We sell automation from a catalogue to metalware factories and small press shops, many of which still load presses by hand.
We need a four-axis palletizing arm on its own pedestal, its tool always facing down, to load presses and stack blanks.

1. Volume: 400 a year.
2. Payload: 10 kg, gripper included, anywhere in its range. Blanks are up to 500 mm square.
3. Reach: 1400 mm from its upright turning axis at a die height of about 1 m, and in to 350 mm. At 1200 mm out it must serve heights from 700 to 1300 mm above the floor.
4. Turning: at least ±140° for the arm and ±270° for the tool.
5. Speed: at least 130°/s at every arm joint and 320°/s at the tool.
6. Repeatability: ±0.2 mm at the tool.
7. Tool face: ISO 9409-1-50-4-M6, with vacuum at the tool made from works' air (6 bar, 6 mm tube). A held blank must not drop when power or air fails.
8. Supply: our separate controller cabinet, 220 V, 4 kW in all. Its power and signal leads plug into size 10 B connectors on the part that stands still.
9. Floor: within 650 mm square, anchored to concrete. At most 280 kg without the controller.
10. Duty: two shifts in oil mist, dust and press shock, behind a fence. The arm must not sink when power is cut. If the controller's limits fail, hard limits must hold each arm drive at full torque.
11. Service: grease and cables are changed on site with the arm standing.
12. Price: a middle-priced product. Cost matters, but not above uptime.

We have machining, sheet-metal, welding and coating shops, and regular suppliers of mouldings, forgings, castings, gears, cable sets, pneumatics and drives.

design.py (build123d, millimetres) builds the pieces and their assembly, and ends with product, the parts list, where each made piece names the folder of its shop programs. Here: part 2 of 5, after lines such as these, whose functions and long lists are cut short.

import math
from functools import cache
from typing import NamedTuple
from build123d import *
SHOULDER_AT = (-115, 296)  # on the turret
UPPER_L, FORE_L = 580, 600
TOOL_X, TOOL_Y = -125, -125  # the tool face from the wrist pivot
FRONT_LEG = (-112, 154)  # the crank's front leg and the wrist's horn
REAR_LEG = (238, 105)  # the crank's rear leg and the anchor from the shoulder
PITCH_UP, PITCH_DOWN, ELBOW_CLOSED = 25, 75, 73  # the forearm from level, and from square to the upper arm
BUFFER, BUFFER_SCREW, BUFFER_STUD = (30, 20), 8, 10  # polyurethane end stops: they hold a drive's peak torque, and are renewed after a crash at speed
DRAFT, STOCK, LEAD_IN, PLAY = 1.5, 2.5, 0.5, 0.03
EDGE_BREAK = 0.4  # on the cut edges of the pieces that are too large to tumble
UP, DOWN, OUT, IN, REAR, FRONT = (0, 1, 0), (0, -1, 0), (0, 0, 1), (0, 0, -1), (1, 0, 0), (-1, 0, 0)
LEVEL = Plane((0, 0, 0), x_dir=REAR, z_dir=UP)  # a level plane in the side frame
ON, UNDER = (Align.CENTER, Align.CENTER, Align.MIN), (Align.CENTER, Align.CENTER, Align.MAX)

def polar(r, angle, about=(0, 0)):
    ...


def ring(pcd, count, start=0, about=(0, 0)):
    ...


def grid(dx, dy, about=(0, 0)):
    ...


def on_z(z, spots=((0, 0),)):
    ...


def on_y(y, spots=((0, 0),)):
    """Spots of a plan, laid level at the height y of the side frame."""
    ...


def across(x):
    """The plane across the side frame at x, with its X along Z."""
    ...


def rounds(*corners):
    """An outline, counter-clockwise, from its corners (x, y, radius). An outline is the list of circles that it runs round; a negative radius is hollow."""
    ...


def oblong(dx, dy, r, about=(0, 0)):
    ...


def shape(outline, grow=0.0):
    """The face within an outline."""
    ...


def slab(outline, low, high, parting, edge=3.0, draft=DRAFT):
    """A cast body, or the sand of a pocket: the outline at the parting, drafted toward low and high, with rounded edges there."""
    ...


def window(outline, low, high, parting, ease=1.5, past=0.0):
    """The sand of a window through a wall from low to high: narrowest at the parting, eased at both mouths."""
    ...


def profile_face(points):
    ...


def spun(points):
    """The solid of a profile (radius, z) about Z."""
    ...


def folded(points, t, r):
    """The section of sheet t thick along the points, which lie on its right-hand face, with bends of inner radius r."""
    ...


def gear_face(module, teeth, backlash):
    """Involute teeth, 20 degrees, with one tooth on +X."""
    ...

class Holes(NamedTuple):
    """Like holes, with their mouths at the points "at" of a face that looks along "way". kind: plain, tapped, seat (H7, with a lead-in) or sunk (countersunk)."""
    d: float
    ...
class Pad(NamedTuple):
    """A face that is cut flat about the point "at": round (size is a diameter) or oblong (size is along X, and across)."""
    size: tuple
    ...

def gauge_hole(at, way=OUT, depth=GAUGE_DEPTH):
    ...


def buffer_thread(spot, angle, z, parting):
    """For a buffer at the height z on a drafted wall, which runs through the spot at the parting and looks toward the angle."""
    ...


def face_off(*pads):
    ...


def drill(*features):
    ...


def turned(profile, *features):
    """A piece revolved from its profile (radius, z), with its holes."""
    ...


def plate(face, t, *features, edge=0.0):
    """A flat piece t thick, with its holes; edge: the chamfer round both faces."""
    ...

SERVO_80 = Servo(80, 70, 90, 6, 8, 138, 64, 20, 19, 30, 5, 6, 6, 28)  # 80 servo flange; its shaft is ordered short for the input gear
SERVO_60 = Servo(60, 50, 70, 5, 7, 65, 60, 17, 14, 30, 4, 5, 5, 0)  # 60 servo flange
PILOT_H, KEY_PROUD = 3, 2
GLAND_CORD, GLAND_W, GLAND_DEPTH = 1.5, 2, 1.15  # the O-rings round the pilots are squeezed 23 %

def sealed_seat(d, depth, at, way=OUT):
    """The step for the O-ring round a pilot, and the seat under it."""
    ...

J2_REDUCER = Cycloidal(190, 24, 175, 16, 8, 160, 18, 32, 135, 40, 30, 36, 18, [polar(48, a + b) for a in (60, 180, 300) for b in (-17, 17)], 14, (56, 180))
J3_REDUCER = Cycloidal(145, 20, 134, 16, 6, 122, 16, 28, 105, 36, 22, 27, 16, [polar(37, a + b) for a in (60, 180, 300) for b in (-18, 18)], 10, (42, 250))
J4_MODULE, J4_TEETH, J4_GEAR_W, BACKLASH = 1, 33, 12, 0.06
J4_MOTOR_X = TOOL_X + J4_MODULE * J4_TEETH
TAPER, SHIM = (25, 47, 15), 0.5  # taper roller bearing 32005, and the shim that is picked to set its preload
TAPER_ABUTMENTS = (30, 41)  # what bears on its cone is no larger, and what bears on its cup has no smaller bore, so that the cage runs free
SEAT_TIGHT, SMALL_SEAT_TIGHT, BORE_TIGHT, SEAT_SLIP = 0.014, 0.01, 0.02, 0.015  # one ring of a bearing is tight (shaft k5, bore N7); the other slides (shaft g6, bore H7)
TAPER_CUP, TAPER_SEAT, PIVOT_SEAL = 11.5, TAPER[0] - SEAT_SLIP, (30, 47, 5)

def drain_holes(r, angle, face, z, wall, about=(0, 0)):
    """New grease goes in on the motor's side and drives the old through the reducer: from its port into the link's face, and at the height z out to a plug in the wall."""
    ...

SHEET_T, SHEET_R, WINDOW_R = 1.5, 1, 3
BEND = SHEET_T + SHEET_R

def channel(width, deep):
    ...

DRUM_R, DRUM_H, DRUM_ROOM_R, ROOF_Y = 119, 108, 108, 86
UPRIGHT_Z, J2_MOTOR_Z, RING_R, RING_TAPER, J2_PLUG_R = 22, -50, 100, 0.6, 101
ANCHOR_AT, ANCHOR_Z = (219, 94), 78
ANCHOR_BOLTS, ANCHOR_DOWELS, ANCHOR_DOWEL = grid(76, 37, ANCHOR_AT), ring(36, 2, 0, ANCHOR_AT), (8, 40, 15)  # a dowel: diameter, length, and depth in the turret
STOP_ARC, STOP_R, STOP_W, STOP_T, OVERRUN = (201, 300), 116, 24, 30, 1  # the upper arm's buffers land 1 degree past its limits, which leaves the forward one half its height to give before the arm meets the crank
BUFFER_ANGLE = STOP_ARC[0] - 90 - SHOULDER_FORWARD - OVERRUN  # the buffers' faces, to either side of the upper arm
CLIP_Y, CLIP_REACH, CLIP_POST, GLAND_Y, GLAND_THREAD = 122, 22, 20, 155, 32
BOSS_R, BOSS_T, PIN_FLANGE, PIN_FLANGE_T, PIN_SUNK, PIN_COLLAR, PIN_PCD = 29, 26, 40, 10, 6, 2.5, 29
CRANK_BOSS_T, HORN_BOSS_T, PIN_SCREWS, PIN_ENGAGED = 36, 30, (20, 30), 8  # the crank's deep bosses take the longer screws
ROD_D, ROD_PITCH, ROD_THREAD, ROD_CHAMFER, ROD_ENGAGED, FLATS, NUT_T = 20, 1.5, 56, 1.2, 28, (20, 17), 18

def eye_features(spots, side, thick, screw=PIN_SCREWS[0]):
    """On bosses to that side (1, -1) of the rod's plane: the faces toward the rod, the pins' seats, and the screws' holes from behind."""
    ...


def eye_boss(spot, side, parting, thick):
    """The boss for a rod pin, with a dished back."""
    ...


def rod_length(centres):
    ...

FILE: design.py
def tie_rod(centres):
    """M20 x 1.5 at both ends, right-hand at z = 0 and left-hand at the other, so that turning it trims the level."""
    length = rod_length(centres)
    with BuildPart() as rod:
        Cylinder(ROD_D / 2, length, align=ON)
        chamfer(rod.edges().filter_by(GeomType.CIRCLE), ROD_CHAMFER)
        with Locations(*[(side * (FLATS[1] + ROD_D) / 2, 0, length / 2) for side in (-1, 1)]):
            Box(ROD_D, ROD_D, FLATS[0], mode=Mode.SUBTRACT)
    return rod.part


def make_rear_rod():
    return tie_rod(UPPER_L)


def make_upper_rod():
    return tie_rod(FORE_L)


# ---------------------------------------------------------------- anchor bracket (in the turret's frame)
ANCHOR_PIN = (SHOULDER_AT[0] + REAR_LEG[0], SHOULDER_AT[1] + REAR_LEG[1])
ANCHOR_PARTING, ANCHOR_BLOCK = 68, oblong(124, 74, 6, (215, 98))
ANCHOR_FOOT = Pad((140, 90), (214, 100, UPRIGHT_Z), IN)
ANCHOR_HOLES = Holes(11, ANCHOR_Z - UPRIGHT_Z, on_z(ANCHOR_Z, ANCHOR_BOLTS), counterbore=(21, 14))
ANCHOR_DOWEL_HOLES = Holes(ANCHOR_DOWEL[0], ANCHOR_Z - UPRIGHT_Z, on_z(ANCHOR_Z, ANCHOR_DOWELS), kind="seat")
ANCHOR_EYE = eye_features([ANCHOR_PIN], -1, BOSS_T)


@cache
def anchor_body():
    blade = [(*ANCHOR_PIN, BOSS_R - 2), (163, 128, 8), (270, 128, 8), (ANCHOR_PIN[0] + 36, ANCHOR_PIN[1] - 20, 8)]
    panel = rounds((108, 368, 6), (163, 141, 4), (267, 141, 4), (163, 374, 6))
    bodies = [slab(blade, 60, 76, ANCHOR_PARTING, 2.5), slab(ANCHOR_BLOCK, UPRIGHT_Z - STOCK, ANCHOR_Z, ANCHOR_PARTING, 2.5)]
    boss, recess = eye_boss(ANCHOR_PIN, -1, ANCHOR_PARTING, BOSS_T), slab(panel, 72.5, 77, 77, 1.5, 20)
    with BuildPart() as anchor:
        add(bodies)
        with Locations((*ANCHOR_PIN, ANCHOR_PARTING)):
            Cylinder(BOSS_R - 5, 30, mode=Mode.SUBTRACT)
        add(boss)
        add(recess, mode=Mode.SUBTRACT)
    return anchor.part


def make_anchor_bracket():
    body = anchor_body()
    with BuildPart() as anchor:
        add(body)
        face_off(ANCHOR_FOOT, *ANCHOR_EYE[0])
        drill(ANCHOR_HOLES, ANCHOR_DOWEL_HOLES, *ANCHOR_EYE[1:])
    return anchor.part


# ---------------------------------------------------------------- upper arm (X from the shoulder to the elbow)
HUB_R, HEAD_R, ARM_PARTING, ARM_FLOOR = 104, 79, 92, 96
ARM_HUB_Z, ARM_HEAD_Z = (56, 134), (50, 118)  # inner and outer faces
ARCH_X, ARCH_Z, ARCH_R = 265, 168, 900  # the outer face is an arch
COVER_T, COVER_W, COVER_SPAN, COVER_NOTCH, COVER_ROWS, COVER_PITCH = 5, 82, (-6.6, 10.8), 22, (-4.7, 2.7, 8.2), 66  # span and rows in degrees of the arch
CLOVER_R, CLOVER_T, CLOVER_Z, STRAP_BOLTS = 68, 20, 94, [(-3, -57), (-3, 57)]
JOURNAL_D, JOURNAL_Z, JOURNAL_T = 100, 86, 16
J3_FACE = 20  # the elbow reducer's flange seats here
ELBOW_SPOT = [(UPPER_L, 0)]
ARM_J2_SEAT = Holes(J2_REDUCER.output_d, UPRIGHT_Z + J2_REDUCER.output - ARM_HUB_Z[0], on_z(ARM_HUB_Z[0]), IN, "seat")
ARM_J3_SEAT = Holes(J3_REDUCER.output_d, J3_FACE + J3_REDUCER.output - ARM_HEAD_Z[0], on_z(ARM_HEAD_Z[0], ELBOW_SPOT), IN, "seat")
ARM_CLOVER_FACE = Pad((2 * CLOVER_R + 4,), (0, 0, CLOVER_Z))
ARM_JOURNAL_SEAT = Holes(JOURNAL_D, ARM_FLOOR - JOURNAL_Z, on_z(ARM_FLOOR, ELBOW_SPOT), kind="seat")
ARM_J2_HOLES = Holes(15.5, 32, on_z(CLOVER_Z, J2_REDUCER.bolts))
ARM_J3_HOLES = Holes(11, 30, on_z(JOURNAL_Z, [(x + UPPER_L, y) for x, y in J3_REDUCER.bolts]))
ARM_J2_DRAIN = drain_holes(*J2_REDUCER.drain, UPRIGHT_Z + J2_REDUCER.output, 78, HUB_R - 0.3)  # under the hub
ARM_J3_DRAIN = drain_holes(*J3_REDUCER.drain, J3_FACE + J3_REDUCER.output, 72, HEAD_R - 0.4, ELBOW_SPOT[0])  # at the back of the head
STOP_LUG_Z, STOP_BUFFER_Z, ARM_PAD_Z = 25, 40, 24
FOLD_SEAT, FOLD_ANGLE, FOLD_LUG_Z, FOLD_BUFFER_Z, RIB_FLOOR = (452, -26), 63, 10, 26, 88  # this buffer meets the forearm's underside half a degree past the elbow's limit


def on_stop_lug(r, side):
    """A place on a flank of the shoulder's stop lug, behind the buffer's face at the radius r."""
    return polar(BUFFER[1], side * (BUFFER_ANGLE - 90), polar(r, side * BUFFER_ANGLE))


ARM_BUFFER_THREADS = [*[buffer_thread(on_stop_lug(STOP_R, side), side * (BUFFER_ANGLE + 90), STOP_BUFFER_Z, ARM_HUB_Z[0] + 1) for side in (-1, 1)], buffer_thread(FOLD_SEAT, FOLD_ANGLE, FOLD_BUFFER_Z, RIB_FLOOR + 1)]
ARM_J2_GAUGE, ARM_J3_GAUGE = gauge_hole((122, 0, ARM_PAD_Z), IN), gauge_hole((492, 4, ARM_HEAD_Z[0] - 2), IN)
ARM_PAD_THREADS = Holes(4, 8, on_z(ARM_HEAD_Z[0] - 2, [(494, -14), (494, -32)]), IN, "tapped")  # they hold the zeroing gauge
ARM_RIB_THREADS = Holes(5, 10, on_z(69.5, grid(72, 76, (310, 0))), IN, "tapped")  # these and the next: for a user's fittings
ARM_BOSS_THREADS = Holes(4, 8, on_z(78, [(296, -16), (296, 16)]), IN, "tapped")
ARM_WEB_HOLE = Holes(24, 18, on_z(ARM_FLOOR, [(310, 0)]))
ARM_CLAMP_HOLES = Holes(6.6, 9, on_z(ARM_FLOOR, [(x, 0) for x in (192, 272, 348, 428)]))  # the casting is screwed down through them


def on_arch(angle, depth=0.0):
    """The place (x, z) on the arch, so many degrees from its crown toward the elbow."""
    return polar(ARCH_R - depth, 90 - angle, (ARCH_X, ARCH_Z - ARCH_R))


def arch_holes(d, depth, angle, below, kind, rows=(-COVER_PITCH / 2, COVER_PITCH / 2)):
    (x, z), (nx, nz) = on_arch(angle, below), polar(1, 90 - angle)
    return Holes(d, depth, [(x, y, z) for y in rows], (nx, 0, nz), kind)


ARM_COVER_THREADS = [arch_holes(5, 13, a, COVER_T, "tapped") for a in COVER_ROWS]
COVER_HOLES = [arch_holes(5.5, COVER_T, a, 0, "sunk") for a in COVER_ROWS]


def arch_strip(span, outer, inner):
    """A section of the arch between two depths."""
    arcs = [Edge.make_three_point_arc(*(on_arch(a, depth) for a in (span[0], sum(span) / 2, span[1]))) for depth in (outer, inner)]
    return Plane.XZ * Face(Wire(arcs + [Edge.make_line(on_arch(a, outer), on_arch(a, inner)) for a in span]))


def both_sides(first, flank, last):
    """A symmetric outline from its end circles and those of its -Y flank."""
    return [first, *flank, last, *((x, -y, r) for x, y, r in flank[::-1])]


@cache
def upper_arm_body():
    plan = both_sides((0, 0, HUB_R), [(168, -277.5, -220), (350, -1550, -1500), (462, -210.5, -160)], (UPPER_L, 0, HEAD_R))
    pocket = both_sides((0, 0, HUB_R - 19), [(186, -105, -80), (420, -105, -80)], (UPPER_L, 0, HEAD_R - 12))
    side = [(-135, ARM_HUB_Z[0] + 5, 5), (135, ARM_HUB_Z[0] + 200, 200), (245, 68 - 200, -200), (380, 68 - 200, -200), (506, ARM_HEAD_Z[0] + 100, 100), (695, ARM_HEAD_Z[0] + 5, 5),  # the inner face
            (695, 95, 5), (652, 100 + 14, -14), (612, ARM_HEAD_Z[1] - 20, 20), (530, ARM_HEAD_Z[1] + 70, -70),  # the head opens toward its end
            (*on_arch(COVER_SPAN[1] + 0.6, 59.95), 60), (ARCH_X, ARCH_Z - ARCH_R, ARCH_R), (-30, ARM_HUB_Z[1] + 200, -200), (-135, ARM_HUB_Z[1] - 5, 5)]
    blank, flank = slab(plan, 40, 180, ARM_PARTING, 0, 1.2), Plane.XZ.offset(150) * shape(side)
    pockets = [slab(pocket, ARM_FLOOR, 172, 172, 5), slab(oblong(88, 70, 14, (249, 0)), ARM_FLOOR + 1, 172, 172, 5), slab(oblong(60, 70, 14, (350, 0)), ARM_FLOOR + 1, 172, 172, 5),
               slab(oblong(330, 82, 10, (320, 0)), 48, RIB_FLOOR, 48, 3)]
    bars = [((x0, y), (x1, -y)) for x0, x1 in ((182, 282), (338, 438)) for y in (-42, 42)] + [((x, -42), (x, 42)) for x in (172, 455)]
    ribs = [slab([(*a, 4.5), (*b, 4.5)], 70 + 0.5 * (k % 2), ARM_PARTING - 1, ARM_PARTING - 1, 2, 2) for k, (a, b) in enumerate(bars)]
    ribs += [slab([(x, y, 8)], 69.5, ARM_PARTING - 1, ARM_PARTING - 1, 2, 2) for x in (190, 274, 346, 430) for y in (-38, 38)]
    ribs += [slab([(x0, 0, 10), (x1, 0, 4)], 76, ARM_PARTING - 1, ARM_PARTING - 1, 2, 2) for x0, x1 in ((238, 258), (382, 362))]  # a stem from each cross toward the middle
    ribs.append(slab(oblong(14, 30, 4, (474, 0)), ARM_FLOOR - 1, 106, ARM_FLOOR - 1, 2, 3))  # the saddle under the conduit
    ribs.append(slab(oblong(46, 46, 6, (ARM_WEB_HOLE.at[0][0], 0)), 78, ARM_PARTING - 1, ARM_PARTING - 1))
    inner, outer = ([(*on_stop_lug(r, side), 3.5) for side in (-1, 1)] for r in (STOP_R - 17, STOP_R + 18))
    fold = rounds((420, -48.5, 4.5), (478, -48.5, 4.5), *[(*polar(19, FOLD_ANGLE + turn, FOLD_SEAT), 4.5) for turn in (-90, 90)])
    lugs = [slab(rounds(inner[0], outer[0], (138, 0, 120), outer[1], inner[1], (105, 0, 90)), STOP_LUG_Z, ARM_HUB_Z[0] + 1, ARM_HUB_Z[0] + 1, 2), slab(fold, FOLD_LUG_Z, RIB_FLOOR + 1, RIB_FLOOR + 1, 2),
            slab(oblong(42, 40, 5, (123, 0)), ARM_PAD_Z, ARM_HUB_Z[0] + 2, ARM_HUB_Z[0] + 2, 2), slab(oblong(14, 52, 5, (493, -14)), ARM_HEAD_Z[0] - 2, 60, 60, 1),  # the zeroing gauge's pads
            slab(oblong(26, 12, 3, (UPPER_L - 6, HEAD_R - 3)), 62, ARM_PARTING - 1, ARM_PARTING - 1, 1.5)]
    recess = arch_strip((COVER_SPAN[0] - 0.03, COVER_SPAN[1] + 0.03), -5, COVER_T)
    with BuildPart() as arm:
        add(blank)
        extrude(flank, amount=300, dir=UP, mode=Mode.INTERSECT)
        rims = [e for e in arm.edges() if abs((e % 0.5).Z) < 0.9 and abs((e @ 0.5).Z - ARM_PARTING) > 1 and not (e.geom_type == GeomType.LINE and abs((e % 0.5).Y) > 0.999)]
        fillet(rims, 5)
        add(pockets, mode=Mode.SUBTRACT)
        add(ribs)
        add(lugs)
        extrude(recess, amount=COVER_W / 2 + 0.4, both=True, mode=Mode.SUBTRACT)
    return arm.part


def make_upper_arm():
    body = upper_arm_body()
    with BuildPart() as arm:
        add(body)
        face_off(ARM_CLOVER_FACE)
        drill(ARM_J2_SEAT, ARM_J3_SEAT, ARM_JOURNAL_SEAT, ARM_J2_HOLES, ARM_J3_HOLES, ARM_WEB_HOLE, ARM_CLAMP_HOLES, *ARM_COVER_THREADS)
        drill(*ARM_BUFFER_THREADS, ARM_J2_GAUGE, ARM_J3_GAUGE, ARM_PAD_THREADS, ARM_RIB_THREADS, ARM_BOSS_THREADS)
        for holes in zip(ARM_J2_DRAIN, ARM_J3_DRAIN):
            drill(*holes)
    return arm.part


def make_arm_cover():
    strip = arch_strip(COVER_SPAN, 0, COVER_T)
    with BuildPart() as cover:
        extrude(strip, amount=COVER_W / 2, both=True)
        drill(*[arch_holes(2 * COVER_NOTCH, 2 * COVER_T, a, 0, "plain", [0]) for a in COVER_SPAN], *COVER_HOLES)
    return cover.part


CLOVER_HOLES = Holes(15.5, CLOVER_T, on_z(CLOVER_T, J2_REDUCER.bolts), counterbore=(23, 14.5))
CLOVER_THREADS = Holes(6, 10, on_z(CLOVER_T, STRAP_BOLTS), kind="tapped")
CONDUIT_D, STRAP_T, STRAP_R, STRAP_W = 28.5, 2, 2, 38
STRAP_H = CONDUIT_D - 1  # it squeezes the conduit
STRAP = [(-68, 0), (-42, 0), (-20, STRAP_H), (20, STRAP_H), (42, 0), (68, 0)]
STRAP_HOLES = Holes(6.6, STRAP_T, [(y, 0, STRAP_T) for _, y in STRAP_BOLTS])


def clover_face():
    with BuildSketch() as clover:
        Circle(CLOVER_R)
        with PolarLocations(62, 3):
            Circle(17, mode=Mode.SUBTRACT)
        fillet(clover.vertices(), 4)
    return clover.sketch.face()


def make_clover_plate():
    return plate(clover_face(), CLOVER_T, CLOVER_HOLES, CLOVER_THREADS)


def make_conduit_strap():
    section = Plane.XZ * folded(STRAP, STRAP_T, STRAP_R)
    with BuildPart() as strap:
        extrude(section, amount=STRAP_W / 2, both=True)
        drill(STRAP_HOLES)
    return strap.part


# ---------------------------------------------------------------- bell crank, its journal and the pivot caps (from the elbow)
CRANK_HUB_R, CRANK_HUB_Z, CRANK_SHOULDER = 38, (104, 157), (127, 132)
CRANK_Z, CRANK_PARTING, CRANK_PANEL = (116, 150), 138, 2.5  # the struts are deep, as the rods pull beside them and bring the pitch stop's load
CRANK_RELIEF = [(0, 110), (165, 110), (105, 128, 60), (0, 128)]  # their inner side is dished where the upper arm passes
CAP_D, CAP_T, CAP_SPIGOT, CAP_PCD = 66, 5, 9.5, 55
CRANK_WINDOWS = [rounds((-92, 122, 5), (-48, 80, 60), (-28, 50, 8), (6, 50, 12), (26, 124, 8), (-68, 147, 5)), rounds((46, 36, 8), (116, 78, 110), (180, 88, 7), (180, 114, 7), (58, 121, 8))]
CRANK_PADS = [((-50, 77), (-44, 68), 6), ((16, 73), (18, 82), 6), ((203, 77), (211, 77), 5)]  # cast pads for cable ties, on the three lower struts
CRANK_EYES = eye_features([FRONT_LEG, REAR_LEG], 1, CRANK_BOSS_T, PIN_SCREWS[1])
CRANK_FACES = Pad((2 * CRANK_HUB_R + 2,), (0, 0, CRANK_HUB_Z[0]), IN), Pad((2 * CRANK_HUB_R + 2,), (0, 0, CRANK_HUB_Z[1]))
CRANK_INNER_SEAT = Holes(TAPER[1] - BORE_TIGHT, CRANK_SHOULDER[0] - CRANK_HUB_Z[0], on_z(CRANK_HUB_Z[0]), IN, "seat")
CRANK_OUTER_SEAT = Holes(TAPER[1] - BORE_TIGHT, CRANK_HUB_Z[1] - CRANK_SHOULDER[1], on_z(CRANK_HUB_Z[1]), kind="seat")
CRANK_BORE = Holes(42, CRANK_SHOULDER[1] - CRANK_SHOULDER[0], on_z(CRANK_SHOULDER[1]))
CRANK_CAP_THREADS = Holes(4, 9, on_z(CRANK_HUB_Z[1], ring(CAP_PCD, 3, 90)), kind="tapped")
CRANK_CLIP_THREADS = Holes(5, 9, on_z(CRANK_Z[1], [(-76, 149), (-88, 127)]), kind="tapped")
JOURNAL_BACK, JOURNAL_TIP = CRANK_SHOULDER[0] - TAPER[2] - JOURNAL_Z, CRANK_SHOULDER[1] + TAPER[2] - 0.5 - JOURNAL_Z

CRANK_SPACER = (TAPER[0] + 0.1, TAPER_ABUTMENTS[0], CRANK_SHOULDER[1] - CRANK_SHOULDER[0] - SHIM)  # bore, outside and width: the screw clamps both cones on it and on the shim
JOURNAL = [(0, 0), (JOURNAL_D / 2 - PLAY - 0.8, 0), (JOURNAL_D / 2 - PLAY, 0.8), (JOURNAL_D / 2 - PLAY, JOURNAL_T - 0.8), (JOURNAL_D / 2 - PLAY - 0.8, JOURNAL_T), (PIVOT_SEAL[0] / 2, JOURNAL_T),
           (PIVOT_SEAL[0] / 2, JOURNAL_BACK - 1), (PIVOT_SEAL[0] / 2 - 0.5, JOURNAL_BACK), (TAPER_SEAT / 2, JOURNAL_BACK), (TAPER_SEAT / 2, JOURNAL_TIP - 1), (TAPER[0] / 2 - 0.6, JOURNAL_TIP), (0, JOURNAL_TIP)]
JOURNAL_HOLES = Holes(11, JOURNAL_T, on_z(JOURNAL_T, J3_REDUCER.bolts), counterbore=(18, 10))
JOURNAL_THREAD = Holes(8, 16, on_z(JOURNAL_TIP), kind="tapped")
PIVOT_CAP = [(0, 0), (TAPER_ABUTMENTS[1] / 2, 0), (TAPER_ABUTMENTS[1] / 2, -CAP_SPIGOT), (TAPER[1] / 2 - PLAY - 0.5, -CAP_SPIGOT), (TAPER[1] / 2 - PLAY, 0.5 - CAP_SPIGOT), (TAPER[1] / 2 - PLAY, 0), (CAP_D / 2, 0), (CAP_D / 2, CAP_T - 0.4), (CAP_D / 2 - 0.4, CAP_T), (0, CAP_T)]
CAP_HOLES = Holes(4.5, CAP_T, on_z(CAP_T, ring(CAP_PCD, 3)), kind="sunk")


@cache
def crank_body():
    frame = [(0, 0, 30), (210, -128, -200), (REAR_LEG[0] - 4, REAR_LEG[1], BOSS_R - 3), (150, 733, -600), (FRONT_LEG[0] + 2, FRONT_LEG[1] - 2, BOSS_R - 3), (-305, -72, -270)]
    web = rounds((-96, 124, 5), (-50, 72, 60), (-25, 36, 5), (34, 28, 5), (114, 70, 120), (206, 82, 4), (206, 124, 4), (44, 132, 300), (-82, 165, 4))
    low, high = CRANK_Z[0] + CRANK_PANEL, CRANK_Z[1] - CRANK_PANEL
    windows = [window(w, low, high, CRANK_PARTING, 1, 3) for w in CRANK_WINDOWS]
    panels = [slab(web, high, CRANK_Z[1] + 1, CRANK_Z[1] + 1, 0, 25), slab(web, CRANK_Z[0] - 1, low, CRANK_Z[0] - 1, 0, 25), spun(CRANK_RELIEF)]
    ends = (CRANK_HUB_Z[0] - STOCK, CRANK_HUB_Z[1] + STOCK)
    bosses, bore = [eye_boss(p, 1, CRANK_PARTING, CRANK_BOSS_T) for p in (FRONT_LEG, REAR_LEG)] + [slab([(0, 0, CRANK_HUB_R)], *ends, CRANK_PARTING, 2)], window([(0, 0, CRANK_BORE.d / 2 - 4)], *ends, CRANK_PARTING, 1)
    bosses += [slab([(x, y, 7)], CRANK_Z[0] + 0.5, CRANK_Z[1] + 0.01, CRANK_PARTING, 1.5) for x, y, _ in CRANK_CLIP_THREADS.at]
    pads = [slab([(*a, r), (*b, r)], CRANK_PARTING - 6, CRANK_Z[1] + 0.5, CRANK_PARTING, 1.5) for a, b, r in CRANK_PADS]
    legs = slab(frame, *CRANK_Z, CRANK_PARTING, 2.5)
    with BuildPart() as crank:
        add(legs)
        add(panels, mode=Mode.SUBTRACT)
        add(windows, mode=Mode.SUBTRACT)
        with Locations(*on_z(CRANK_PARTING, [FRONT_LEG, REAR_LEG])):
            Cylinder(BOSS_R - 5, 2 * CRANK_BOSS_T, mode=Mode.SUBTRACT)
        add(bosses)
        add(pads)
        add(bore, mode=Mode.SUBTRACT)
    return crank.part


def make_bell_crank():
    body = crank_body()
    with BuildPart() as crank:
        add(body)
        face_off(*CRANK_FACES, *CRANK_EYES[0])
        drill(CRANK_INNER_SEAT, CRANK_OUTER_SEAT, CRANK_BORE, CRANK_CAP_THREADS, CRANK_CLIP_THREADS, *CRANK_EYES[1:])
    return crank.part


def make_crank_journal():
    return turned(JOURNAL, JOURNAL_HOLES, JOURNAL_THREAD)


def make_crank_spacer():
    bore, od, width = CRANK_SPACER
    return turned([(bore / 2, 0), (od / 2, 0), (od / 2, width), (bore / 2, width)])


def make_pivot_cap():
    return turned(PIVOT_CAP, CAP_HOLES)


# ---------------------------------------------------------------- forearm (from the elbow; the wrist lies toward -X)
FORE_HUB_R, FORE_HUB_Z, J3_MOTOR_Z, TIP_R, TIP_Z, FORE_WALL = 81, (-52, 46), -44, 36, 33, 7
# The pitch stop: a padded pin across the wrist's fork runs in a relief of the tip, and meets one of two noses just past the forearm's limits.
# An overrun at full speed with the payload (43 J) squeezes the sleeve's wall to half over 8 degrees, and puts up to 750 N m into horn, rods and crank
PITCH_PIN, PITCH_PIN_R, PITCH_SLEEVE, PITCH_OVERRUN, NOSE_R, RELIEF_R = (16, 120), 39, (36, 64), 2, 45, 20
PITCH_PIN_AT = polar(PITCH_PIN_R, 180 + (PITCH_DOWN - PITCH_UP) / 2)
NOSE_ANGLE = 180 - (PITCH_DOWN + PITCH_UP) / 2 - PITCH_OVERRUN - math.degrees(math.asin(PITCH_SLEEVE[0] / 2 / PITCH_PIN_R))
TOP_Y, TOP_SLOPE = 87, 5
TOP = Pos(0, TOP_Y) * Rot(0, 0, TOP_SLOPE)  # the forearm's straight back
# x, underside, crease, half width above and below the crease
FORE_ROWS = [(-600, -29, -8, 26, 30), (-516, -21, 2, 31, 38), (-432, -17, 11, 33, 41), (-348, -18, 14, 33, 41), (-264, -23, 11, 33, 41), (-180, -33, 6, 34, 42), (-96, -46, 0, 35, 43), (-12, -70, -10, 37, 44)]
HATCH_W, HATCH_TOP, HATCH_RIM, HATCH_Z, HATCH_X, HATCH_H = 80, -4, 6, -43, (-474, -164), (50, 60)  # the front hatch, and the taller rear one
HATCH_AT = [(x, HATCH_TOP - h / 2) for x, h in zip(HATCH_X, HATCH_H)]
HATCH_SCREWS = [grid(HATCH_W - 2 * HATCH_RIM, h - 2 * HATCH_RIM) for h in HATCH_H]
HATCH_WINDOWS = [(56, 38), (58, 50)]  # as cored, the rear one clears the corners of the conduit's nut by 3 or more
TRAY_X, TRAY_Y, VALVE_BOX, VALVE_BOX_CUT, VALVE_BOX_FOOT, TRAY_T = -355, 6, (310, 88, 88), 32, 17, 3
TRAY_BOLTS = grid(VALVE_BOX[0] + VALVE_BOX_FOOT + 3, 44)


def on_top(x, y, z):
    return tuple((TOP * Pos(x, y, z)).position)


TOP_WAY = (*polar(1, 90 + TOP_SLOPE), 0)
FORE_TRAY_PADS = [Pad((40, 84), on_top(TRAY_X + x, TRAY_Y, 0), TOP_WAY) for x, _ in TRAY_BOLTS[:2]]
FORE_TRAY_THREADS = Holes(5, 9, [on_top(TRAY_X + x, TRAY_Y, z) for x, z in TRAY_BOLTS], TOP_WAY, "tapped")
FORE_HATCH_PADS = [Pad((HATCH_W + 16, h + 20), on_top(*at, HATCH_Z), IN) for at, h in zip(HATCH_AT, HATCH_H)]
FORE_HATCH_THREADS = Holes(4, 8, [on_top(x + dx, y + dy, HATCH_Z) for (x, y), screws in zip(HATCH_AT, HATCH_SCREWS) for dx, dy in screws], IN, "tapped")
FORE_TIP_FACES = [Pad((2 * NOSE_R + 6,), (-FORE_L, 0, side * TIP_Z), (0, 0, side)) for side in (1, -1)]
FORE_MOTOR_FACE = Pad((120,), (0, 0, J3_MOTOR_Z), IN)
FORE_WELL = Holes(J3_REDUCER.od + 3, FORE_HUB_Z[1] - J3_FACE, on_z(FORE_HUB_Z[1]))
FORE_J3_SEAT = Holes(J3_REDUCER.spigot_d, J3_REDUCER.spigot + 1, on_z(J3_FACE), kind="seat")
FORE_J3_THREADS = Holes(6, 17, on_z(J3_FACE, ring(J3_REDUCER.pcd, J3_REDUCER.count, 11.25)), kind="tapped")
FORE_GLAND, FORE_PILOT = sealed_seat(SERVO_80.pilot, 18, (0, 0, J3_MOTOR_Z), IN)
FORE_MOTOR_THREADS = Holes(6, 9.5, on_z(J3_MOTOR_Z, ring(SERVO_80.pcd, 4, 45)), IN, "tapped")
FORE_EARTH_THREAD = Holes(5, 9.5, [(-50, 0, J3_MOTOR_Z)], IN, "tapped")  # on the bare face beside the motor
FORE_PIN_BORE = Holes(TAPER[0], 2 * TIP_Z, on_z(TIP_Z, [(-FORE_L, 0)]), kind="seat")
LEAD_AT, LEAD_BOSS_R, LEAD_BOSS_Z = (-534, 19), 15, -36  # the wrist's leads come out here, through a gland
FORE_LEAD_THREAD = Holes(20, 18, on_z(LEAD_BOSS_Z, [LEAD_AT]), IN, "tapped", pitch=1.5)
FORE_LEAD_HOLES = [Holes(FORE_LEAD_THREAD.core(), 76, on_z(38, [LEAD_AT])), Holes(28, 18, [(-142, 41, 40)])]
FORE_PLUGS = Holes(10, 18, on_z(J3_MOTOR_Z, [(0, -50), (0, 50)]), IN, "tapped", pitch=1)  # one to fill, one to vent
FORE_GAUGE_THREAD = Holes(10, 14, [(-92, 22, 47)], kind="tapped")
FORE_GAUGE = gauge_hole((50, 0, J3_MOTOR_Z), IN)  # zero: square to the upper arm
FORE_TIP_THREAD = Holes(5, 10, [(-566, 16, -TIP_Z)], IN, "tapped")  # for a user's cable clip


def top_of(x):
    return TOP_Y + x * math.tan(math.radians(TOP_SLOPE))


def forearm_section(x, under, crease, upper, lower):
    """A lip at the top, a hollow band, and a fuller belly below the crease; top and underside fall from the parting."""
    top, fall = top_of(x), 1.1
    half = [(lower, under + fall, 4), (lower, crease - 3, 9), (upper, crease + 7, 9), (upper, top - 13, 5), (upper + 3, top - 8, 3), (upper + 3, top - fall, 3)]
    return across(x) * profile_face([(0, under), *half, (0, top), *((-z, y, r) for z, y, r in half[::-1])]).outer_wire()


@cache
def forearm_rooms():
    """The hollow of the beam with the prints through both hatches, and the gear room in the hub."""
    rows = [(-552, *FORE_ROWS[1][1:3], 28, 0), *FORE_ROWS[2:-2], (-98, *FORE_ROWS[-2][1:])]
    rows[1:1] = [(-492, -19, 0, 32, 0)]
    sections = [across(x) * shape(oblong(2 * (upper - FORE_WALL), top_of(x) - under - 2 * FORE_WALL - 2, 6, (0, (top_of(x) + under) / 2))).outer_wire() for x, under, _, upper, _ in rows]
    prints = [TOP * slab(oblong(*size, 8, at), -75, 0, 0, 0, 1) for size, at in zip(HATCH_WINDOWS, HATCH_AT)]
    well, seat, pilot = FORE_WELL.d / 2 - STOCK, J3_REDUCER.spigot_d / 2 - STOCK, SERVO_80.pilot / 2 - STOCK
    hub = spun([(0, 72), (well - 1, 72), (well, J3_FACE + STOCK), (seat, J3_FACE + STOCK), (seat, 5), (56, 2), (55, -26), (pilot, -26), (pilot - 1, -78), (0, -78)])
    return Solid.make_loft(sections).fuse(*prints), hub + slab([(0, 7.5, FORE_HUB_R - 11)], -28, -7, -17.5, 7)


@cache
def forearm_body():
    beam = Solid.make_loft([forearm_section(*row) for row in FORE_ROWS])
    flank = [(*polar(3, -NOSE_ANGLE - 90, polar(RELIEF_R + 3, -NOSE_ANGLE)), -3), (*polar(4, 90 - NOSE_ANGLE, polar(NOSE_R - 4, -NOSE_ANGLE)), 4)]
    tip = both_sides((0, 0, RELIEF_R), flank, (0, 0, TIP_R))
    bosses = [slab([(0, 0, FORE_HUB_R), (-2, 8, FORE_HUB_R - 1)], -8, FORE_HUB_Z[1], 0, 3), slab([(0, 7.5, FORE_HUB_R - 1.2)], FORE_HUB_Z[0], -2, 0, 4),
              Pos(-FORE_L, 0) * slab(tip, -TIP_Z - STOCK, TIP_Z + STOCK, 0, 2), slab([(-564, 16, 9)], -TIP_Z - STOCK + 0.5, -20, -20, 1.5, 3),
              slab(oblong(32, 26, 4, (-89, 22)), 28, 47, 28, 2, 4), slab([(36, 93, 6), (27, 73, 6), (45, 63, 6), (54, 82, 6)], -16, 16, 0, 2)]  # the zeroing gauge's pads
    bosses += [TOP * slab(oblong(HATCH_W + 2, h + 2, 7, at), HATCH_Z - STOCK, -22, -22, 1.5, 2) for at, h in zip(HATCH_AT, HATCH_H)]
    bosses.append(slab([(*LEAD_AT, LEAD_BOSS_R)], LEAD_BOSS_Z, -22, -22, 1, 2))
    bosses += [TOP * slab(oblong(22, 16, 3.5, (TRAY_X + x, TRAY_Y + STOCK - 8)), -30, 30, 0, 2) for x, _ in TRAY_BOLTS[:2]]
    dish = slab([(0, 0, FORE_HUB_R - 15)], FORE_HUB_Z[0] - 1, J3_MOTOR_Z - STOCK, FORE_HUB_Z[0] - 1, 2, 20)
    with BuildPart() as forearm:
        add(beam)
        add(bosses)
        add(dish, mode=Mode.SUBTRACT)
    return forearm.part


def make_forearm():
    body, rooms = forearm_body(), forearm_rooms()
    with BuildPart() as forearm:
        add(body)
        add(rooms, mode=Mode.SUBTRACT)
        face_off(*FORE_TRAY_PADS, *FORE_HATCH_PADS, *FORE_TIP_FACES, FORE_MOTOR_FACE)
        drill(FORE_WELL, FORE_J3_SEAT, FORE_J3_THREADS, FORE_GLAND, FORE_PILOT, FORE_MOTOR_THREADS, FORE_EARTH_THREAD, FORE_PIN_BORE, *FORE_LEAD_HOLES)
        drill(FORE_TRAY_THREADS, FORE_HATCH_THREADS, FORE_PLUGS, FORE_GAUGE_THREAD, FORE_GAUGE, FORE_TIP_THREAD, FORE_LEAD_THREAD)
    return forearm.part


HATCH_OUTLINES = [oblong(HATCH_W, h, HATCH_RIM) for h in HATCH_H]
HATCH_HOLES = [Holes(4.5, SHEET_T, on_z(SHEET_T, screws)) for screws in HATCH_SCREWS]
HATCH_GLAND_HOLE = Holes(GLAND_THREAD + 0.5, SHEET_T, on_z(SHEET_T, [(4, 0)]))


def make_front_hatch():
    return plate(shape(HATCH_OUTLINES[0]), SHEET_T, HATCH_HOLES[0])


def make_rear_hatch():
    return plate(shape(HATCH_OUTLINES[1]), SHEET_T, HATCH_HOLES[1], HATCH_GLAND_HOLE)


# ---------------------------------------------------------------- valve box (z up from its tray, the upper arm's side toward -y)
LAMP_X, VALVE_AT, VALVE_PITCH, SWITCH_WINDOW = 80, (52, 58), 35, (-30, 40, 36, 60)
VALVE_BOX_SIDE = [(VALVE_BOX[0] / 2, 0), (VALVE_BOX[0] / 2, VALVE_BOX[2] - VALVE_BOX_CUT), (VALVE_BOX[0] / 2 - VALVE_BOX_CUT, VALVE_BOX[2])]
VALVE_BOX_SIDE += [(-x, z) for x, z in VALVE_BOX_SIDE[::-1]]
VALVE_BOX_BACK = [(VALVE_BOX[0] / 2 + VALVE_BOX_FOOT, SHEET_T), (VALVE_BOX[0] / 2, SHEET_T), *VALVE_BOX_SIDE[1:-1], (-VALVE_BOX[0] / 2, SHEET_T), (-VALVE_BOX[0] / 2 - VALVE_BOX_FOOT, SHEET_T)]
VALVE_BOX_FLAT = VALVE_BOX[0] - 2 * VALVE_BOX_CUT - 2 * BEND * math.tan(math.radians(22.5))  # the top between its bends
VALVE_BOX_HOLES = Holes(5.5, SHEET_T, on_z(SHEET_T, TRAY_BOLTS))
VALVE_BOX_LAMP_HOLE = Holes(22.5, SHEET_T, on_z(VALVE_BOX[2], [(LAMP_X, 0)]))
VALVE_BOX_LEAD_HOLE = Holes(16, SHEET_T, [(VALVE_BOX[0] / 2, -24, 20)], REAR)
VALVE_BOX_AIR_HOLES = Holes(12, SHEET_T, [(-134, VALVE_BOX[1] / 2, 16)], UP)
VALVE_BOX_VALVE_HOLES = Holes(3.4, SHEET_T, [(VALVE_AT[0] + side * VALVE_PITCH / 2, VALVE_BOX[1] / 2, VALVE_AT[1] + 9) for side in (-1, 1)], UP)
EJECTOR_AT, EJECTOR_PITCH = (SWITCH_WINDOW[0], 18), 60
TERMINALS_AT, TERMINALS_PITCH = (104, 18), 32
TRAY_OUTLINE = oblong(VALVE_BOX[0] + 2 * VALVE_BOX_FOOT, VALVE_BOX[1] + 2, 4)
TRAY_HOLES = Holes(5.5, TRAY_T, on_z(TRAY_T, TRAY_BOLTS))
TRAY_THREADS = Holes(3, TRAY_T, on_z(TRAY_T, [(EJECTOR_AT[0] + side * EJECTOR_PITCH / 2, EJECTOR_AT[1]) for side in (-1, 1)]), kind="tapped")
TRAY_TERMINAL_THREADS = Holes(3, TRAY_T, on_z(TRAY_T, [(TERMINALS_AT[0] + side * TERMINALS_PITCH / 2, TERMINALS_AT[1]) for side in (-1, 1)]), kind="tapped")


def valve_box_cheek():
    """The outline of a side, below its bend."""
    low = VALVE_BOX[2] - BEND
    x = VALVE_BOX[0] / 2 - VALVE_BOX_CUT + BEND
    return [(VALVE_BOX[0] / 2, 0), VALVE_BOX_SIDE[1], (x, low), (-x, low), VALVE_BOX_SIDE[4], (-VALVE_BOX[0] / 2, 0)]


def make_valve_box():
    back, hood = Plane.XZ * folded(VALVE_BOX_BACK, SHEET_T, SHEET_R), Plane.YZ * Pos(0, VALVE_BOX[2]) * channel(VALVE_BOX[1], VALVE_BOX[2])
    cheeks = [Plane.XZ.offset(side * (VALVE_BOX[1] - SHEET_T) / 2) * profile_face(valve_box_cheek()) for side in (-1, 1)]
    with BuildPart() as box:
        extrude(back, amount=VALVE_BOX[1] / 2 - BEND, both=True)
        extrude(hood, amount=VALVE_BOX_FLAT / 2, both=True)
        extrude(cheeks, amount=SHEET_T / 2, both=True)
        with BuildSketch(Plane.XZ.offset(-VALVE_BOX[1] / 2)):
            with Locations(SWITCH_WINDOW[:2]):
                RectangleRounded(*SWITCH_WINDOW[2:], WINDOW_R)
        extrude(amount=SHEET_T, mode=Mode.SUBTRACT)
        drill(VALVE_BOX_HOLES, VALVE_BOX_LAMP_HOLE, VALVE_BOX_LEAD_HOLE, VALVE_BOX_AIR_HOLES, VALVE_BOX_VALVE_HOLES)
    return box.part


def make_valve_tray():
    return plate(shape(TRAY_OUTLINE), TRAY_T, TRAY_HOLES, TRAY_THREADS, TRAY_TERMINAL_THREADS, edge=EDGE_BREAK)


# ---------------------------------------------------------------- wrist (from its pivot)
WRIST_R, WRIST_Y, CHEEK_R, CHEEK_Z, J4_MOTOR_Y = 68, (-65, -18), 36, (36, 68), -8
HORN_T = 20  # thick enough for the pitch stop's load, and still clear of the valve box when the forearm points down
GEAR_ROOM_D, GEAR_ROOM_Y, J4_PCD, J4_OD = 60, -24.5, 100, 114
J4_SPOT, J4_MOTOR_SPOT = [(TOOL_X, 0)], [(J4_MOTOR_X, 0)]
BEARING_Z = CHEEK_Z[1] - CAP_SPIGOT - SHIM  # the backs of the pivot's outer rings
WRIST_FOOT = Pad((2 * WRIST_R + 8,), (TOOL_X, WRIST_Y[0], 0), DOWN)
WRIST_PAD = Pad((72, 72), (J4_MOTOR_X, J4_MOTOR_Y, 0), UP)
WRIST_CHEEK_FACES = [Pad((2 * CHEEK_R,), (0, 0, side * CHEEK_Z[1]), (0, 0, side)) for side in (1, -1)]
WRIST_SEATS = [Holes(TAPER[1], CHEEK_Z[1] - CHEEK_Z[0], on_z(side * CHEEK_Z[1]), (0, 0, side), "seat") for side in (1, -1)]
WRIST_CAP_THREADS = [Holes(4, 9, on_z(side * CHEEK_Z[1], ring(CAP_PCD, 3)), (0, 0, side), "tapped") for side in (1, -1)]
WRIST_ROOM_GLAND, WRIST_GEAR_ROOM = sealed_seat(GEAR_ROOM_D, GEAR_ROOM_Y - WRIST_Y[0], (TOOL_X, WRIST_Y[0], 0), DOWN)
WRIST_PINION_ROOM = Holes(40, 38, on_y(J4_MOTOR_Y - PILOT_H - 1, J4_MOTOR_SPOT), UP)  # blind, so that the plate's spigot closes the whole room
WRIST_J4_THREADS = Holes(5, 12, on_y(WRIST_Y[0], ring(J4_PCD, 6, 30, J4_SPOT[0])), DOWN, "tapped")
WRIST_GLAND, WRIST_PILOT = sealed_seat(SERVO_60.pilot, PILOT_H + 1, (J4_MOTOR_X, J4_MOTOR_Y, 0), UP)
WRIST_MOTOR_THREADS = Holes(5, 10, on_y(J4_MOTOR_Y, ring(SERVO_60.pcd, 4, 45, J4_MOTOR_SPOT[0])), UP, "tapped")
WRIST_CLIP_X, WRIST_CLIP_Y = (-122, -64), (-37, -52)
WRIST_CLIP_THREADS = Holes(4, 7, [(x, y, WRIST_R + 1.5) for x in WRIST_CLIP_X for y in WRIST_CLIP_Y], kind="tapped")
WRIST_FAR_THREADS = Holes(4, 7, [(WRIST_CLIP_X[0], y, -WRIST_R - 1.5) for y in WRIST_CLIP_Y], IN, "tapped")
WRIST_PLUG_SEAT = Holes(16, 0.5, [(-104, -52, -WRIST_R)], IN)  # grease goes in here, and the air out at the vent above
WRIST_PLUG, WRIST_VENT = Holes(10, 12, [(*WRIST_PLUG_SEAT.at[0][:2], 0.5 - WRIST_R)], IN, "tapped", pitch=1), Holes(8, 14, [(-104, -32, -WRIST_R)], IN, "tapped")
WRIST_PORTS = [Holes(port.core(), 54, port.at, IN) for port in (WRIST_PLUG, WRIST_VENT)]
WRIST_STOP_HOLE = Holes(*PITCH_PIN, on_z(-CHEEK_Z[1], [PITCH_PIN_AT]), IN, "seat")  # blind; the far cap laps its mouth, and with that cap off the pin is drawn by its thread
PULL_THREAD = Holes(8, 20, on_z(0), IN, "tapped")
WRIST_LEAD_THREAD = Holes(4, 8, [(-69, -45, -WRIST_R)], IN, "tapped")  # for the clip of the motor's leads
J4_GAUGE_AT = polar(64, 45)  # a plain pin goes through the tool disc into the housing
WRIST_GAUGE = gauge_hole((TOOL_X + J4_GAUGE_AT[0], WRIST_Y[0], -J4_GAUGE_AT[1]), DOWN)
TUBE_CLIP_AT = (-42, 52)  # under the far cheek
WRIST_TUBE_SEAT, WRIST_TUBE_THREAD = Holes(24, STOCK + 2, on_y(WRIST_Y[0] - STOCK - 1, [TUBE_CLIP_AT]), DOWN), Holes(4, 9, on_y(WRIST_Y[0] + 1, [TUBE_CLIP_AT]), DOWN, "tapped")
WRIST_EYE = eye_features([FRONT_LEG], -1, HORN_BOSS_T)
HORN_WINDOW = rounds((-159, 18, 20), (-156, WRIST_Y[1] - 1, 16), (-40, WRIST_Y[1] - 1, 20), (-40, 28, 10), (-78, 66, 120), (-102, 108, 6), (-117, 108, 6))
HORN_PARTING = WRIST_R - HORN_T / 2


@cache
def wrist_body():
    low, high = WRIST_Y[0] - STOCK - 1, WRIST_Y[1]
    side = [*rounds((-210, high, 5), (-210, low, 5), (-60, low, 8), (-24, low + 3, 8), (20, -24, 5))[:4], (0, 0, CHEEK_R + 1), (-78, high + 45, -45)]
    horn = [(-173, -30, 15), (-40, -30, 10), (0, 0, CHEEK_R - 3), (108.5, 207, -200), (*FRONT_LEG, BOSS_R - 3)]
    plan = lambda r, rear: LEVEL.offset(-90) * shape([(TOOL_X, 0, r), (rear, 5 - r, 5), (rear, r - 5, 5)])
    blank, blade = slab(side, -80, 80, 0, 0, 1), slab(horn, 28, WRIST_R + 5, HORN_PARTING, 0)
    outer, inner, opening = plan(WRIST_R, 60), plan(WRIST_R - HORN_T, 70), window(HORN_WINDOW, 0, WRIST_R, HORN_PARTING)
    lugs = [slab([(0, 0, CHEEK_R - 1)], *sorted((side * 50, side * (CHEEK_Z[1] + STOCK))), side * 50, 1) for side in (1, -1)]
    lugs += [slab(oblong(66, 18, 3, (J4_MOTOR_X, J4_MOTOR_Y + STOCK - 9)), -33, 33, 0, 2), eye_boss(FRONT_LEG, -1, HORN_PARTING, HORN_BOSS_T)]
    lugs += [slab([(x, y, 6.5) for y in WRIST_CLIP_Y], WRIST_R - 3, WRIST_R + 1.5, WRIST_R - 3, 1, 10) for x in WRIST_CLIP_X]
    lugs.append(slab([(WRIST_CLIP_X[0], y, 6.5) for y in WRIST_CLIP_Y], -WRIST_R - 1.5, 3 - WRIST_R, 3 - WRIST_R, 1, 10))
    panel = slab(rounds((-40, 42, 4), (-26, 48, 4), (-62, 88, 150), (-82, 122, 4), (-95, 112, 4), (-70, 72, 120)), WRIST_R - HORN_T - 1, WRIST_R - HORN_T + 3, WRIST_R - HORN_T - 1, 0, 25)
    front_panel = slab(rounds((-155, 62, 3), (-144, 62, 3), (-124, 108, 3), (-126, 119, 3), (-140, 119, 3)), 20, WRIST_R, 20, 0) & Solid.extrude(plan(WRIST_R - HORN_T + 2.5, 70), (0, 300, 0))
    with BuildPart() as wrist:
        add(blade)
        extrude(inner, amount=300, dir=UP, mode=Mode.SUBTRACT)
        add([opening, panel, front_panel], mode=Mode.SUBTRACT)
        with Locations((*FRONT_LEG, HORN_PARTING)):
            Cylinder(BOSS_R - 5, 2 * HORN_BOSS_T, mode=Mode.SUBTRACT)
        add(blank)
        extrude(outer, amount=300, dir=UP, mode=Mode.INTERSECT)
        with Locations((22, 0, 0)):
            Box(156, 200, 2 * CHEEK_Z[0], mode=Mode.SUBTRACT)  # the fork
        for lug in lugs:
            add(lug)
    return wrist.part


def make_wrist_housing():
    body = wrist_body()
    with BuildPart() as wrist:
        add(body)
        face_off(WRIST_FOOT, WRIST_PAD, *WRIST_CHEEK_FACES, *WRIST_EYE[0])
        drill(*WRIST_SEATS, *WRIST_CAP_THREADS, WRIST_GEAR_ROOM, WRIST_PINION_ROOM, WRIST_J4_THREADS, WRIST_PILOT, WRIST_MOTOR_THREADS, WRIST_CLIP_THREADS, *WRIST_EYE[1:])
        drill(WRIST_TUBE_SEAT, WRIST_TUBE_THREAD, WRIST_ROOM_GLAND, WRIST_GLAND, WRIST_FAR_THREADS, WRIST_PLUG_SEAT, WRIST_PLUG, WRIST_VENT, WRIST_STOP_HOLE, WRIST_GAUGE)
        drill(*WRIST_PORTS, WRIST_LEAD_THREAD)
    return wrist.part


# The pin slides in by hand; a washer and a screw at each end clamp cones, spacers and the forearm's tip together.
SPACER_L, PIN_END = BEARING_Z - TAPER[2] - TIP_Z, BEARING_Z - 0.5
WRIST_PIN = [(0, -PIN_END), (TAPER[0] / 2 - 0.6, -PIN_END), (TAPER_SEAT / 2, 1 - PIN_END)]
WRIST_PIN += [(r, -z) for r, z in WRIST_PIN[::-1]]
WRIST_PIN_THREADS = [Holes(8, 16, on_z(side * PIN_END), (0, 0, side), "tapped") for side in (1, -1)]
PIVOT_SPACER = [(TAPER[0] / 2 + 0.05, 0), (PIVOT_SEAL[0] / 2, 0), (PIVOT_SEAL[0] / 2, SPACER_L - 1), (PIVOT_SEAL[0] / 2 - 0.5, SPACER_L), (TAPER[0] / 2 + 0.05, SPACER_L)]

# The tool axis, z up from the housing's underside.
J4_PLATE_T, J4_SPIGOT_D, J4_SPIGOT, J4_FLANGE_T, J4_OUTPUT_D, J4_OUTPUT_Z = 18, 86, 10, 12, 74, -47
J4_BEARING, J4_BEARING_Z, J4_SHAFT_D, J4_HUB_L = (12, 28, 8), (0, 11), 11, 18  # 6001
J4_BOSS_Z, J4_SEAT_R, J4_BORE_R = J4_BEARING_Z[1] + J4_BEARING[2], (J4_BEARING[0] + SMALL_SEAT_TIGHT) / 2, J4_BEARING[1] / 2
MOTOR_GEAR_L, MOTOR_HUB_D = SERVO_60.shaft - SERVO_60.shoulder + 0.5, 24  # longer than the shaft, so that the end screw clamps it
MOTOR_HUB_L, J4_GEAR_Z = MOTOR_GEAR_L - J4_GEAR_W, J4_MOTOR_Y - SERVO_60.shoulder - MOTOR_GEAR_L - WRIST_Y[0]
BEARING_SPACER = (J4_BEARING[0] + 0.1, 16, J4_BEARING_Z[1] - J4_BEARING[2])  # bore, outside and width: as wide as the shoulder between the outer rings
J4_RING_Z, PLATE_SPIGOT = GLAND_DEPTH - J4_PLATE_T, 6
BEARING_PLATE = [(12.5, J4_BEARING[2]), (J4_BORE_R, J4_BEARING[2]), (J4_BORE_R, 0.5), (J4_BORE_R + 0.5, 0), (17, 0), (17, J4_SPIGOT - J4_PLATE_T + 0.5), (J4_SPIGOT_D / 2, J4_SPIGOT - J4_PLATE_T + 0.5),
                 (J4_SPIGOT_D / 2, J4_RING_Z + 0.3), (J4_SPIGOT_D / 2 + 0.3, J4_RING_Z), (J4_SPIGOT_D / 2 + GLAND_W, J4_RING_Z), (J4_SPIGOT_D / 2 + GLAND_W, -J4_PLATE_T),
                 (J4_OD / 2 - 0.5, -J4_PLATE_T), (J4_OD / 2, 0.5 - J4_PLATE_T), (J4_OD / 2, 0), (GEAR_ROOM_D / 2 - PLAY, 0), (GEAR_ROOM_D / 2 - PLAY, PLATE_SPIGOT - 0.5), (GEAR_ROOM_D / 2 - PLAY - 0.5, PLATE_SPIGOT),
                 (20, PLATE_SPIGOT), (20, J4_BOSS_Z), (J4_BORE_R + 0.5, J4_BOSS_Z), (J4_BORE_R, J4_BOSS_Z - 0.5), (J4_BORE_R, J4_BEARING_Z[1]), (12.5, J4_BEARING_Z[1])]
BEARING_PLATE_HOLES = Holes(5.5, J4_PLATE_T, on_z(-J4_PLATE_T, ring(J4_PCD, 6, 30)), IN)
J4_TIP_R = J4_MODULE * (J4_TEETH / 2 + 1)
GEAR_SHAFT = [(0, 0.5 - J4_HUB_L), (J4_SHAFT_D / 2 - 0.51, 0.5 - J4_HUB_L), (J4_SHAFT_D / 2 - 0.01, 1 - J4_HUB_L), (J4_SHAFT_D / 2 - 0.01, 0.2), (J4_SEAT_R, 1), (J4_SEAT_R, J4_BOSS_Z), (8, J4_BOSS_Z),
              (8, J4_GEAR_Z), (J4_TIP_R, J4_GEAR_Z), (J4_TIP_R, J4_GEAR_Z + J4_GEAR_W), (0, J4_GEAR_Z + J4_GEAR_W)]
GEAR_SHAFT_THREAD = Holes(4, 10, on_z(0.5 - J4_HUB_L), IN, "tapped")
KEY, KEY_Z, KEY_SUNK = (4, 10), -8, 2.5  # DIN 6885 A 4 x 4 x 10
MOTOR_KEYWAY = SERVO_60.shaft_d / 2 + KEY_PROUD + 0.3
DISC_D, DISC_T, DISC_HUB_D, DISC_PCD, DISC_FITTING = 192, 7, 84, 62, polar(56, -90)
DISC_CLIP_R, DISC_CLIP_ANGLE = 55, -35  # the clip takes the coil's pull off the fitting
DISC_SEAT = WRIST_Y[0] + J4_OUTPUT_Z - TOOL_Y
# The underside is ISO 9409-1-50-4-M6.
TOOL_DISC = [(0, 6.5), (15.75, 6.5), (15.75, 0.5), (16.25, 0), (DISC_D / 2 - 1, 0), (DISC_D / 2, 1), (DISC_D / 2, DISC_T - 1), (DISC_D / 2 - 1, DISC_T), (DISC_HUB_D / 2, DISC_T), (DISC_HUB_D / 2, DISC_SEAT + 2),
             (J4_OUTPUT_D / 2 + 0.5, DISC_SEAT + 2), (J4_OUTPUT_D / 2, DISC_SEAT + 1.5), (J4_OUTPUT_D / 2, DISC_SEAT), (0, DISC_SEAT)]
DISC_HOLES = Holes(5.5, DISC_SEAT, on_z(0, ring(DISC_PCD, 8, 22.5)), IN, counterbore=(10, 6))
DISC_TOOL_THREADS = Holes(6, DISC_SEAT, on_z(0, ring(50, 4, 45)), IN, "tapped")
DISC_DOWEL = Holes(6, DISC_SEAT, [(25, 0, 0)], IN, "seat")
DISC_AIR_THREAD = Holes(5, DISC_T, on_z(0, [DISC_FITTING]), IN, "tapped")
DISC_CLIP_THREAD = Holes(4, DISC_T, on_z(0, [polar(DISC_CLIP_R, DISC_CLIP_ANGLE)]), IN, "tapped")
DISC_GAUGE = gauge_hole((*J4_GAUGE_AT, 0), IN, DISC_T)


def make_wrist_pin():
    return turned(WRIST_PIN, *WRIST_PIN_THREADS)


def make_pivot_spacer():
    return turned(PIVOT_SPACER)


def make_bearing_plate():
    return turned(BEARING_PLATE, BEARING_PLATE_HOLES)


def make_bearing_spacer():
    bore, od, width = BEARING_SPACER
    return turned([(bore / 2, 0), (od / 2, 0), (od / 2, width), (bore / 2, width)])

def make_gear_shaft():
    blank, teeth = turned(GEAR_SHAFT, GEAR_SHAFT_THREAD), Pos(0, 0, -J4_HUB_L) * gear_face(J4_MODULE, J4_TEETH, BACKLASH)
    with BuildPart() as shaft:
        with Locations((0, 0, -J4_HUB_L)):
            Cylinder(J4_TIP_R + 1, 80, align=ON)
        extrude(teeth, amount=80, dir=OUT, mode=Mode.INTERSECT)
        add(blank, mode=Mode.INTERSECT)
        with BuildSketch(Plane.YZ.offset(J4_SHAFT_D / 2 - KEY_SUNK)):
            with Locations((0, KEY_Z)):
                SlotOverall(KEY[1], KEY[0], rotation=90)
        extrude(amount=KEY[0], mode=Mode.SUBTRACT)
    return shaft.part


def make_motor_gear():
    teeth = Pos(0, 0, MOTOR_HUB_L) * gear_face(J4_MODULE, J4_TEETH, BACKLASH)
    with BuildPart() as gear:
        Cylinder(MOTOR_HUB_D / 2, MOTOR_HUB_L, align=ON)
        extrude(teeth, amount=J4_GEAR_W, dir=OUT)
        drill(Holes(SERVO_60.shaft_d, MOTOR_GEAR_L, on_z(MOTOR_GEAR_L), kind="seat"), Holes(SERVO_60.shaft_d, 1, on_z(0), IN, "seat"))
        Box(MOTOR_KEYWAY, SERVO_60.key, MOTOR_GEAR_L, align=(Align.MIN, Align.CENTER, Align.MIN), mode=Mode.SUBTRACT)
    return gear.part


def make_tool_disc():
    return turned(TOOL_DISC, DISC_HOLES, DISC_TOOL_THREADS, DISC_DOWEL, DISC_AIR_THREAD, DISC_CLIP_THREAD, DISC_GAUGE)


# ---------------------------------------------------------------- bought pieces
BUTTON = {4: (7.6, 2.2, 2.5), 5: (9.5, 2.75, 3), 6: (10.5, 3.3, 4), 8: (14, 4.4, 5)}  # ISO 7380: head, height, key
NUT = {3: (5.5, 2.4), 4: (7, 3.2), 5: (8, 4.7)}  # ISO 4032
INSERT_NUT_H = {3: 4, 5: 6.2}  # ISO 10511
ORING_CORD, ORING_Z, ORING_SQUEEZE = 2, -8, 0.4  # round the reducers' spigots: 20 %
FACE_GROOVE = (2.8, 1.55)  # round the centre bore of each output face: 22 %
J1_WHEEL_Z = (ROOF_Y - 16, ROOF_Y - 2)
STRAIN_PD, STRAIN_BODY, STRAIN_BORE = 63.5, (88, -44), 20
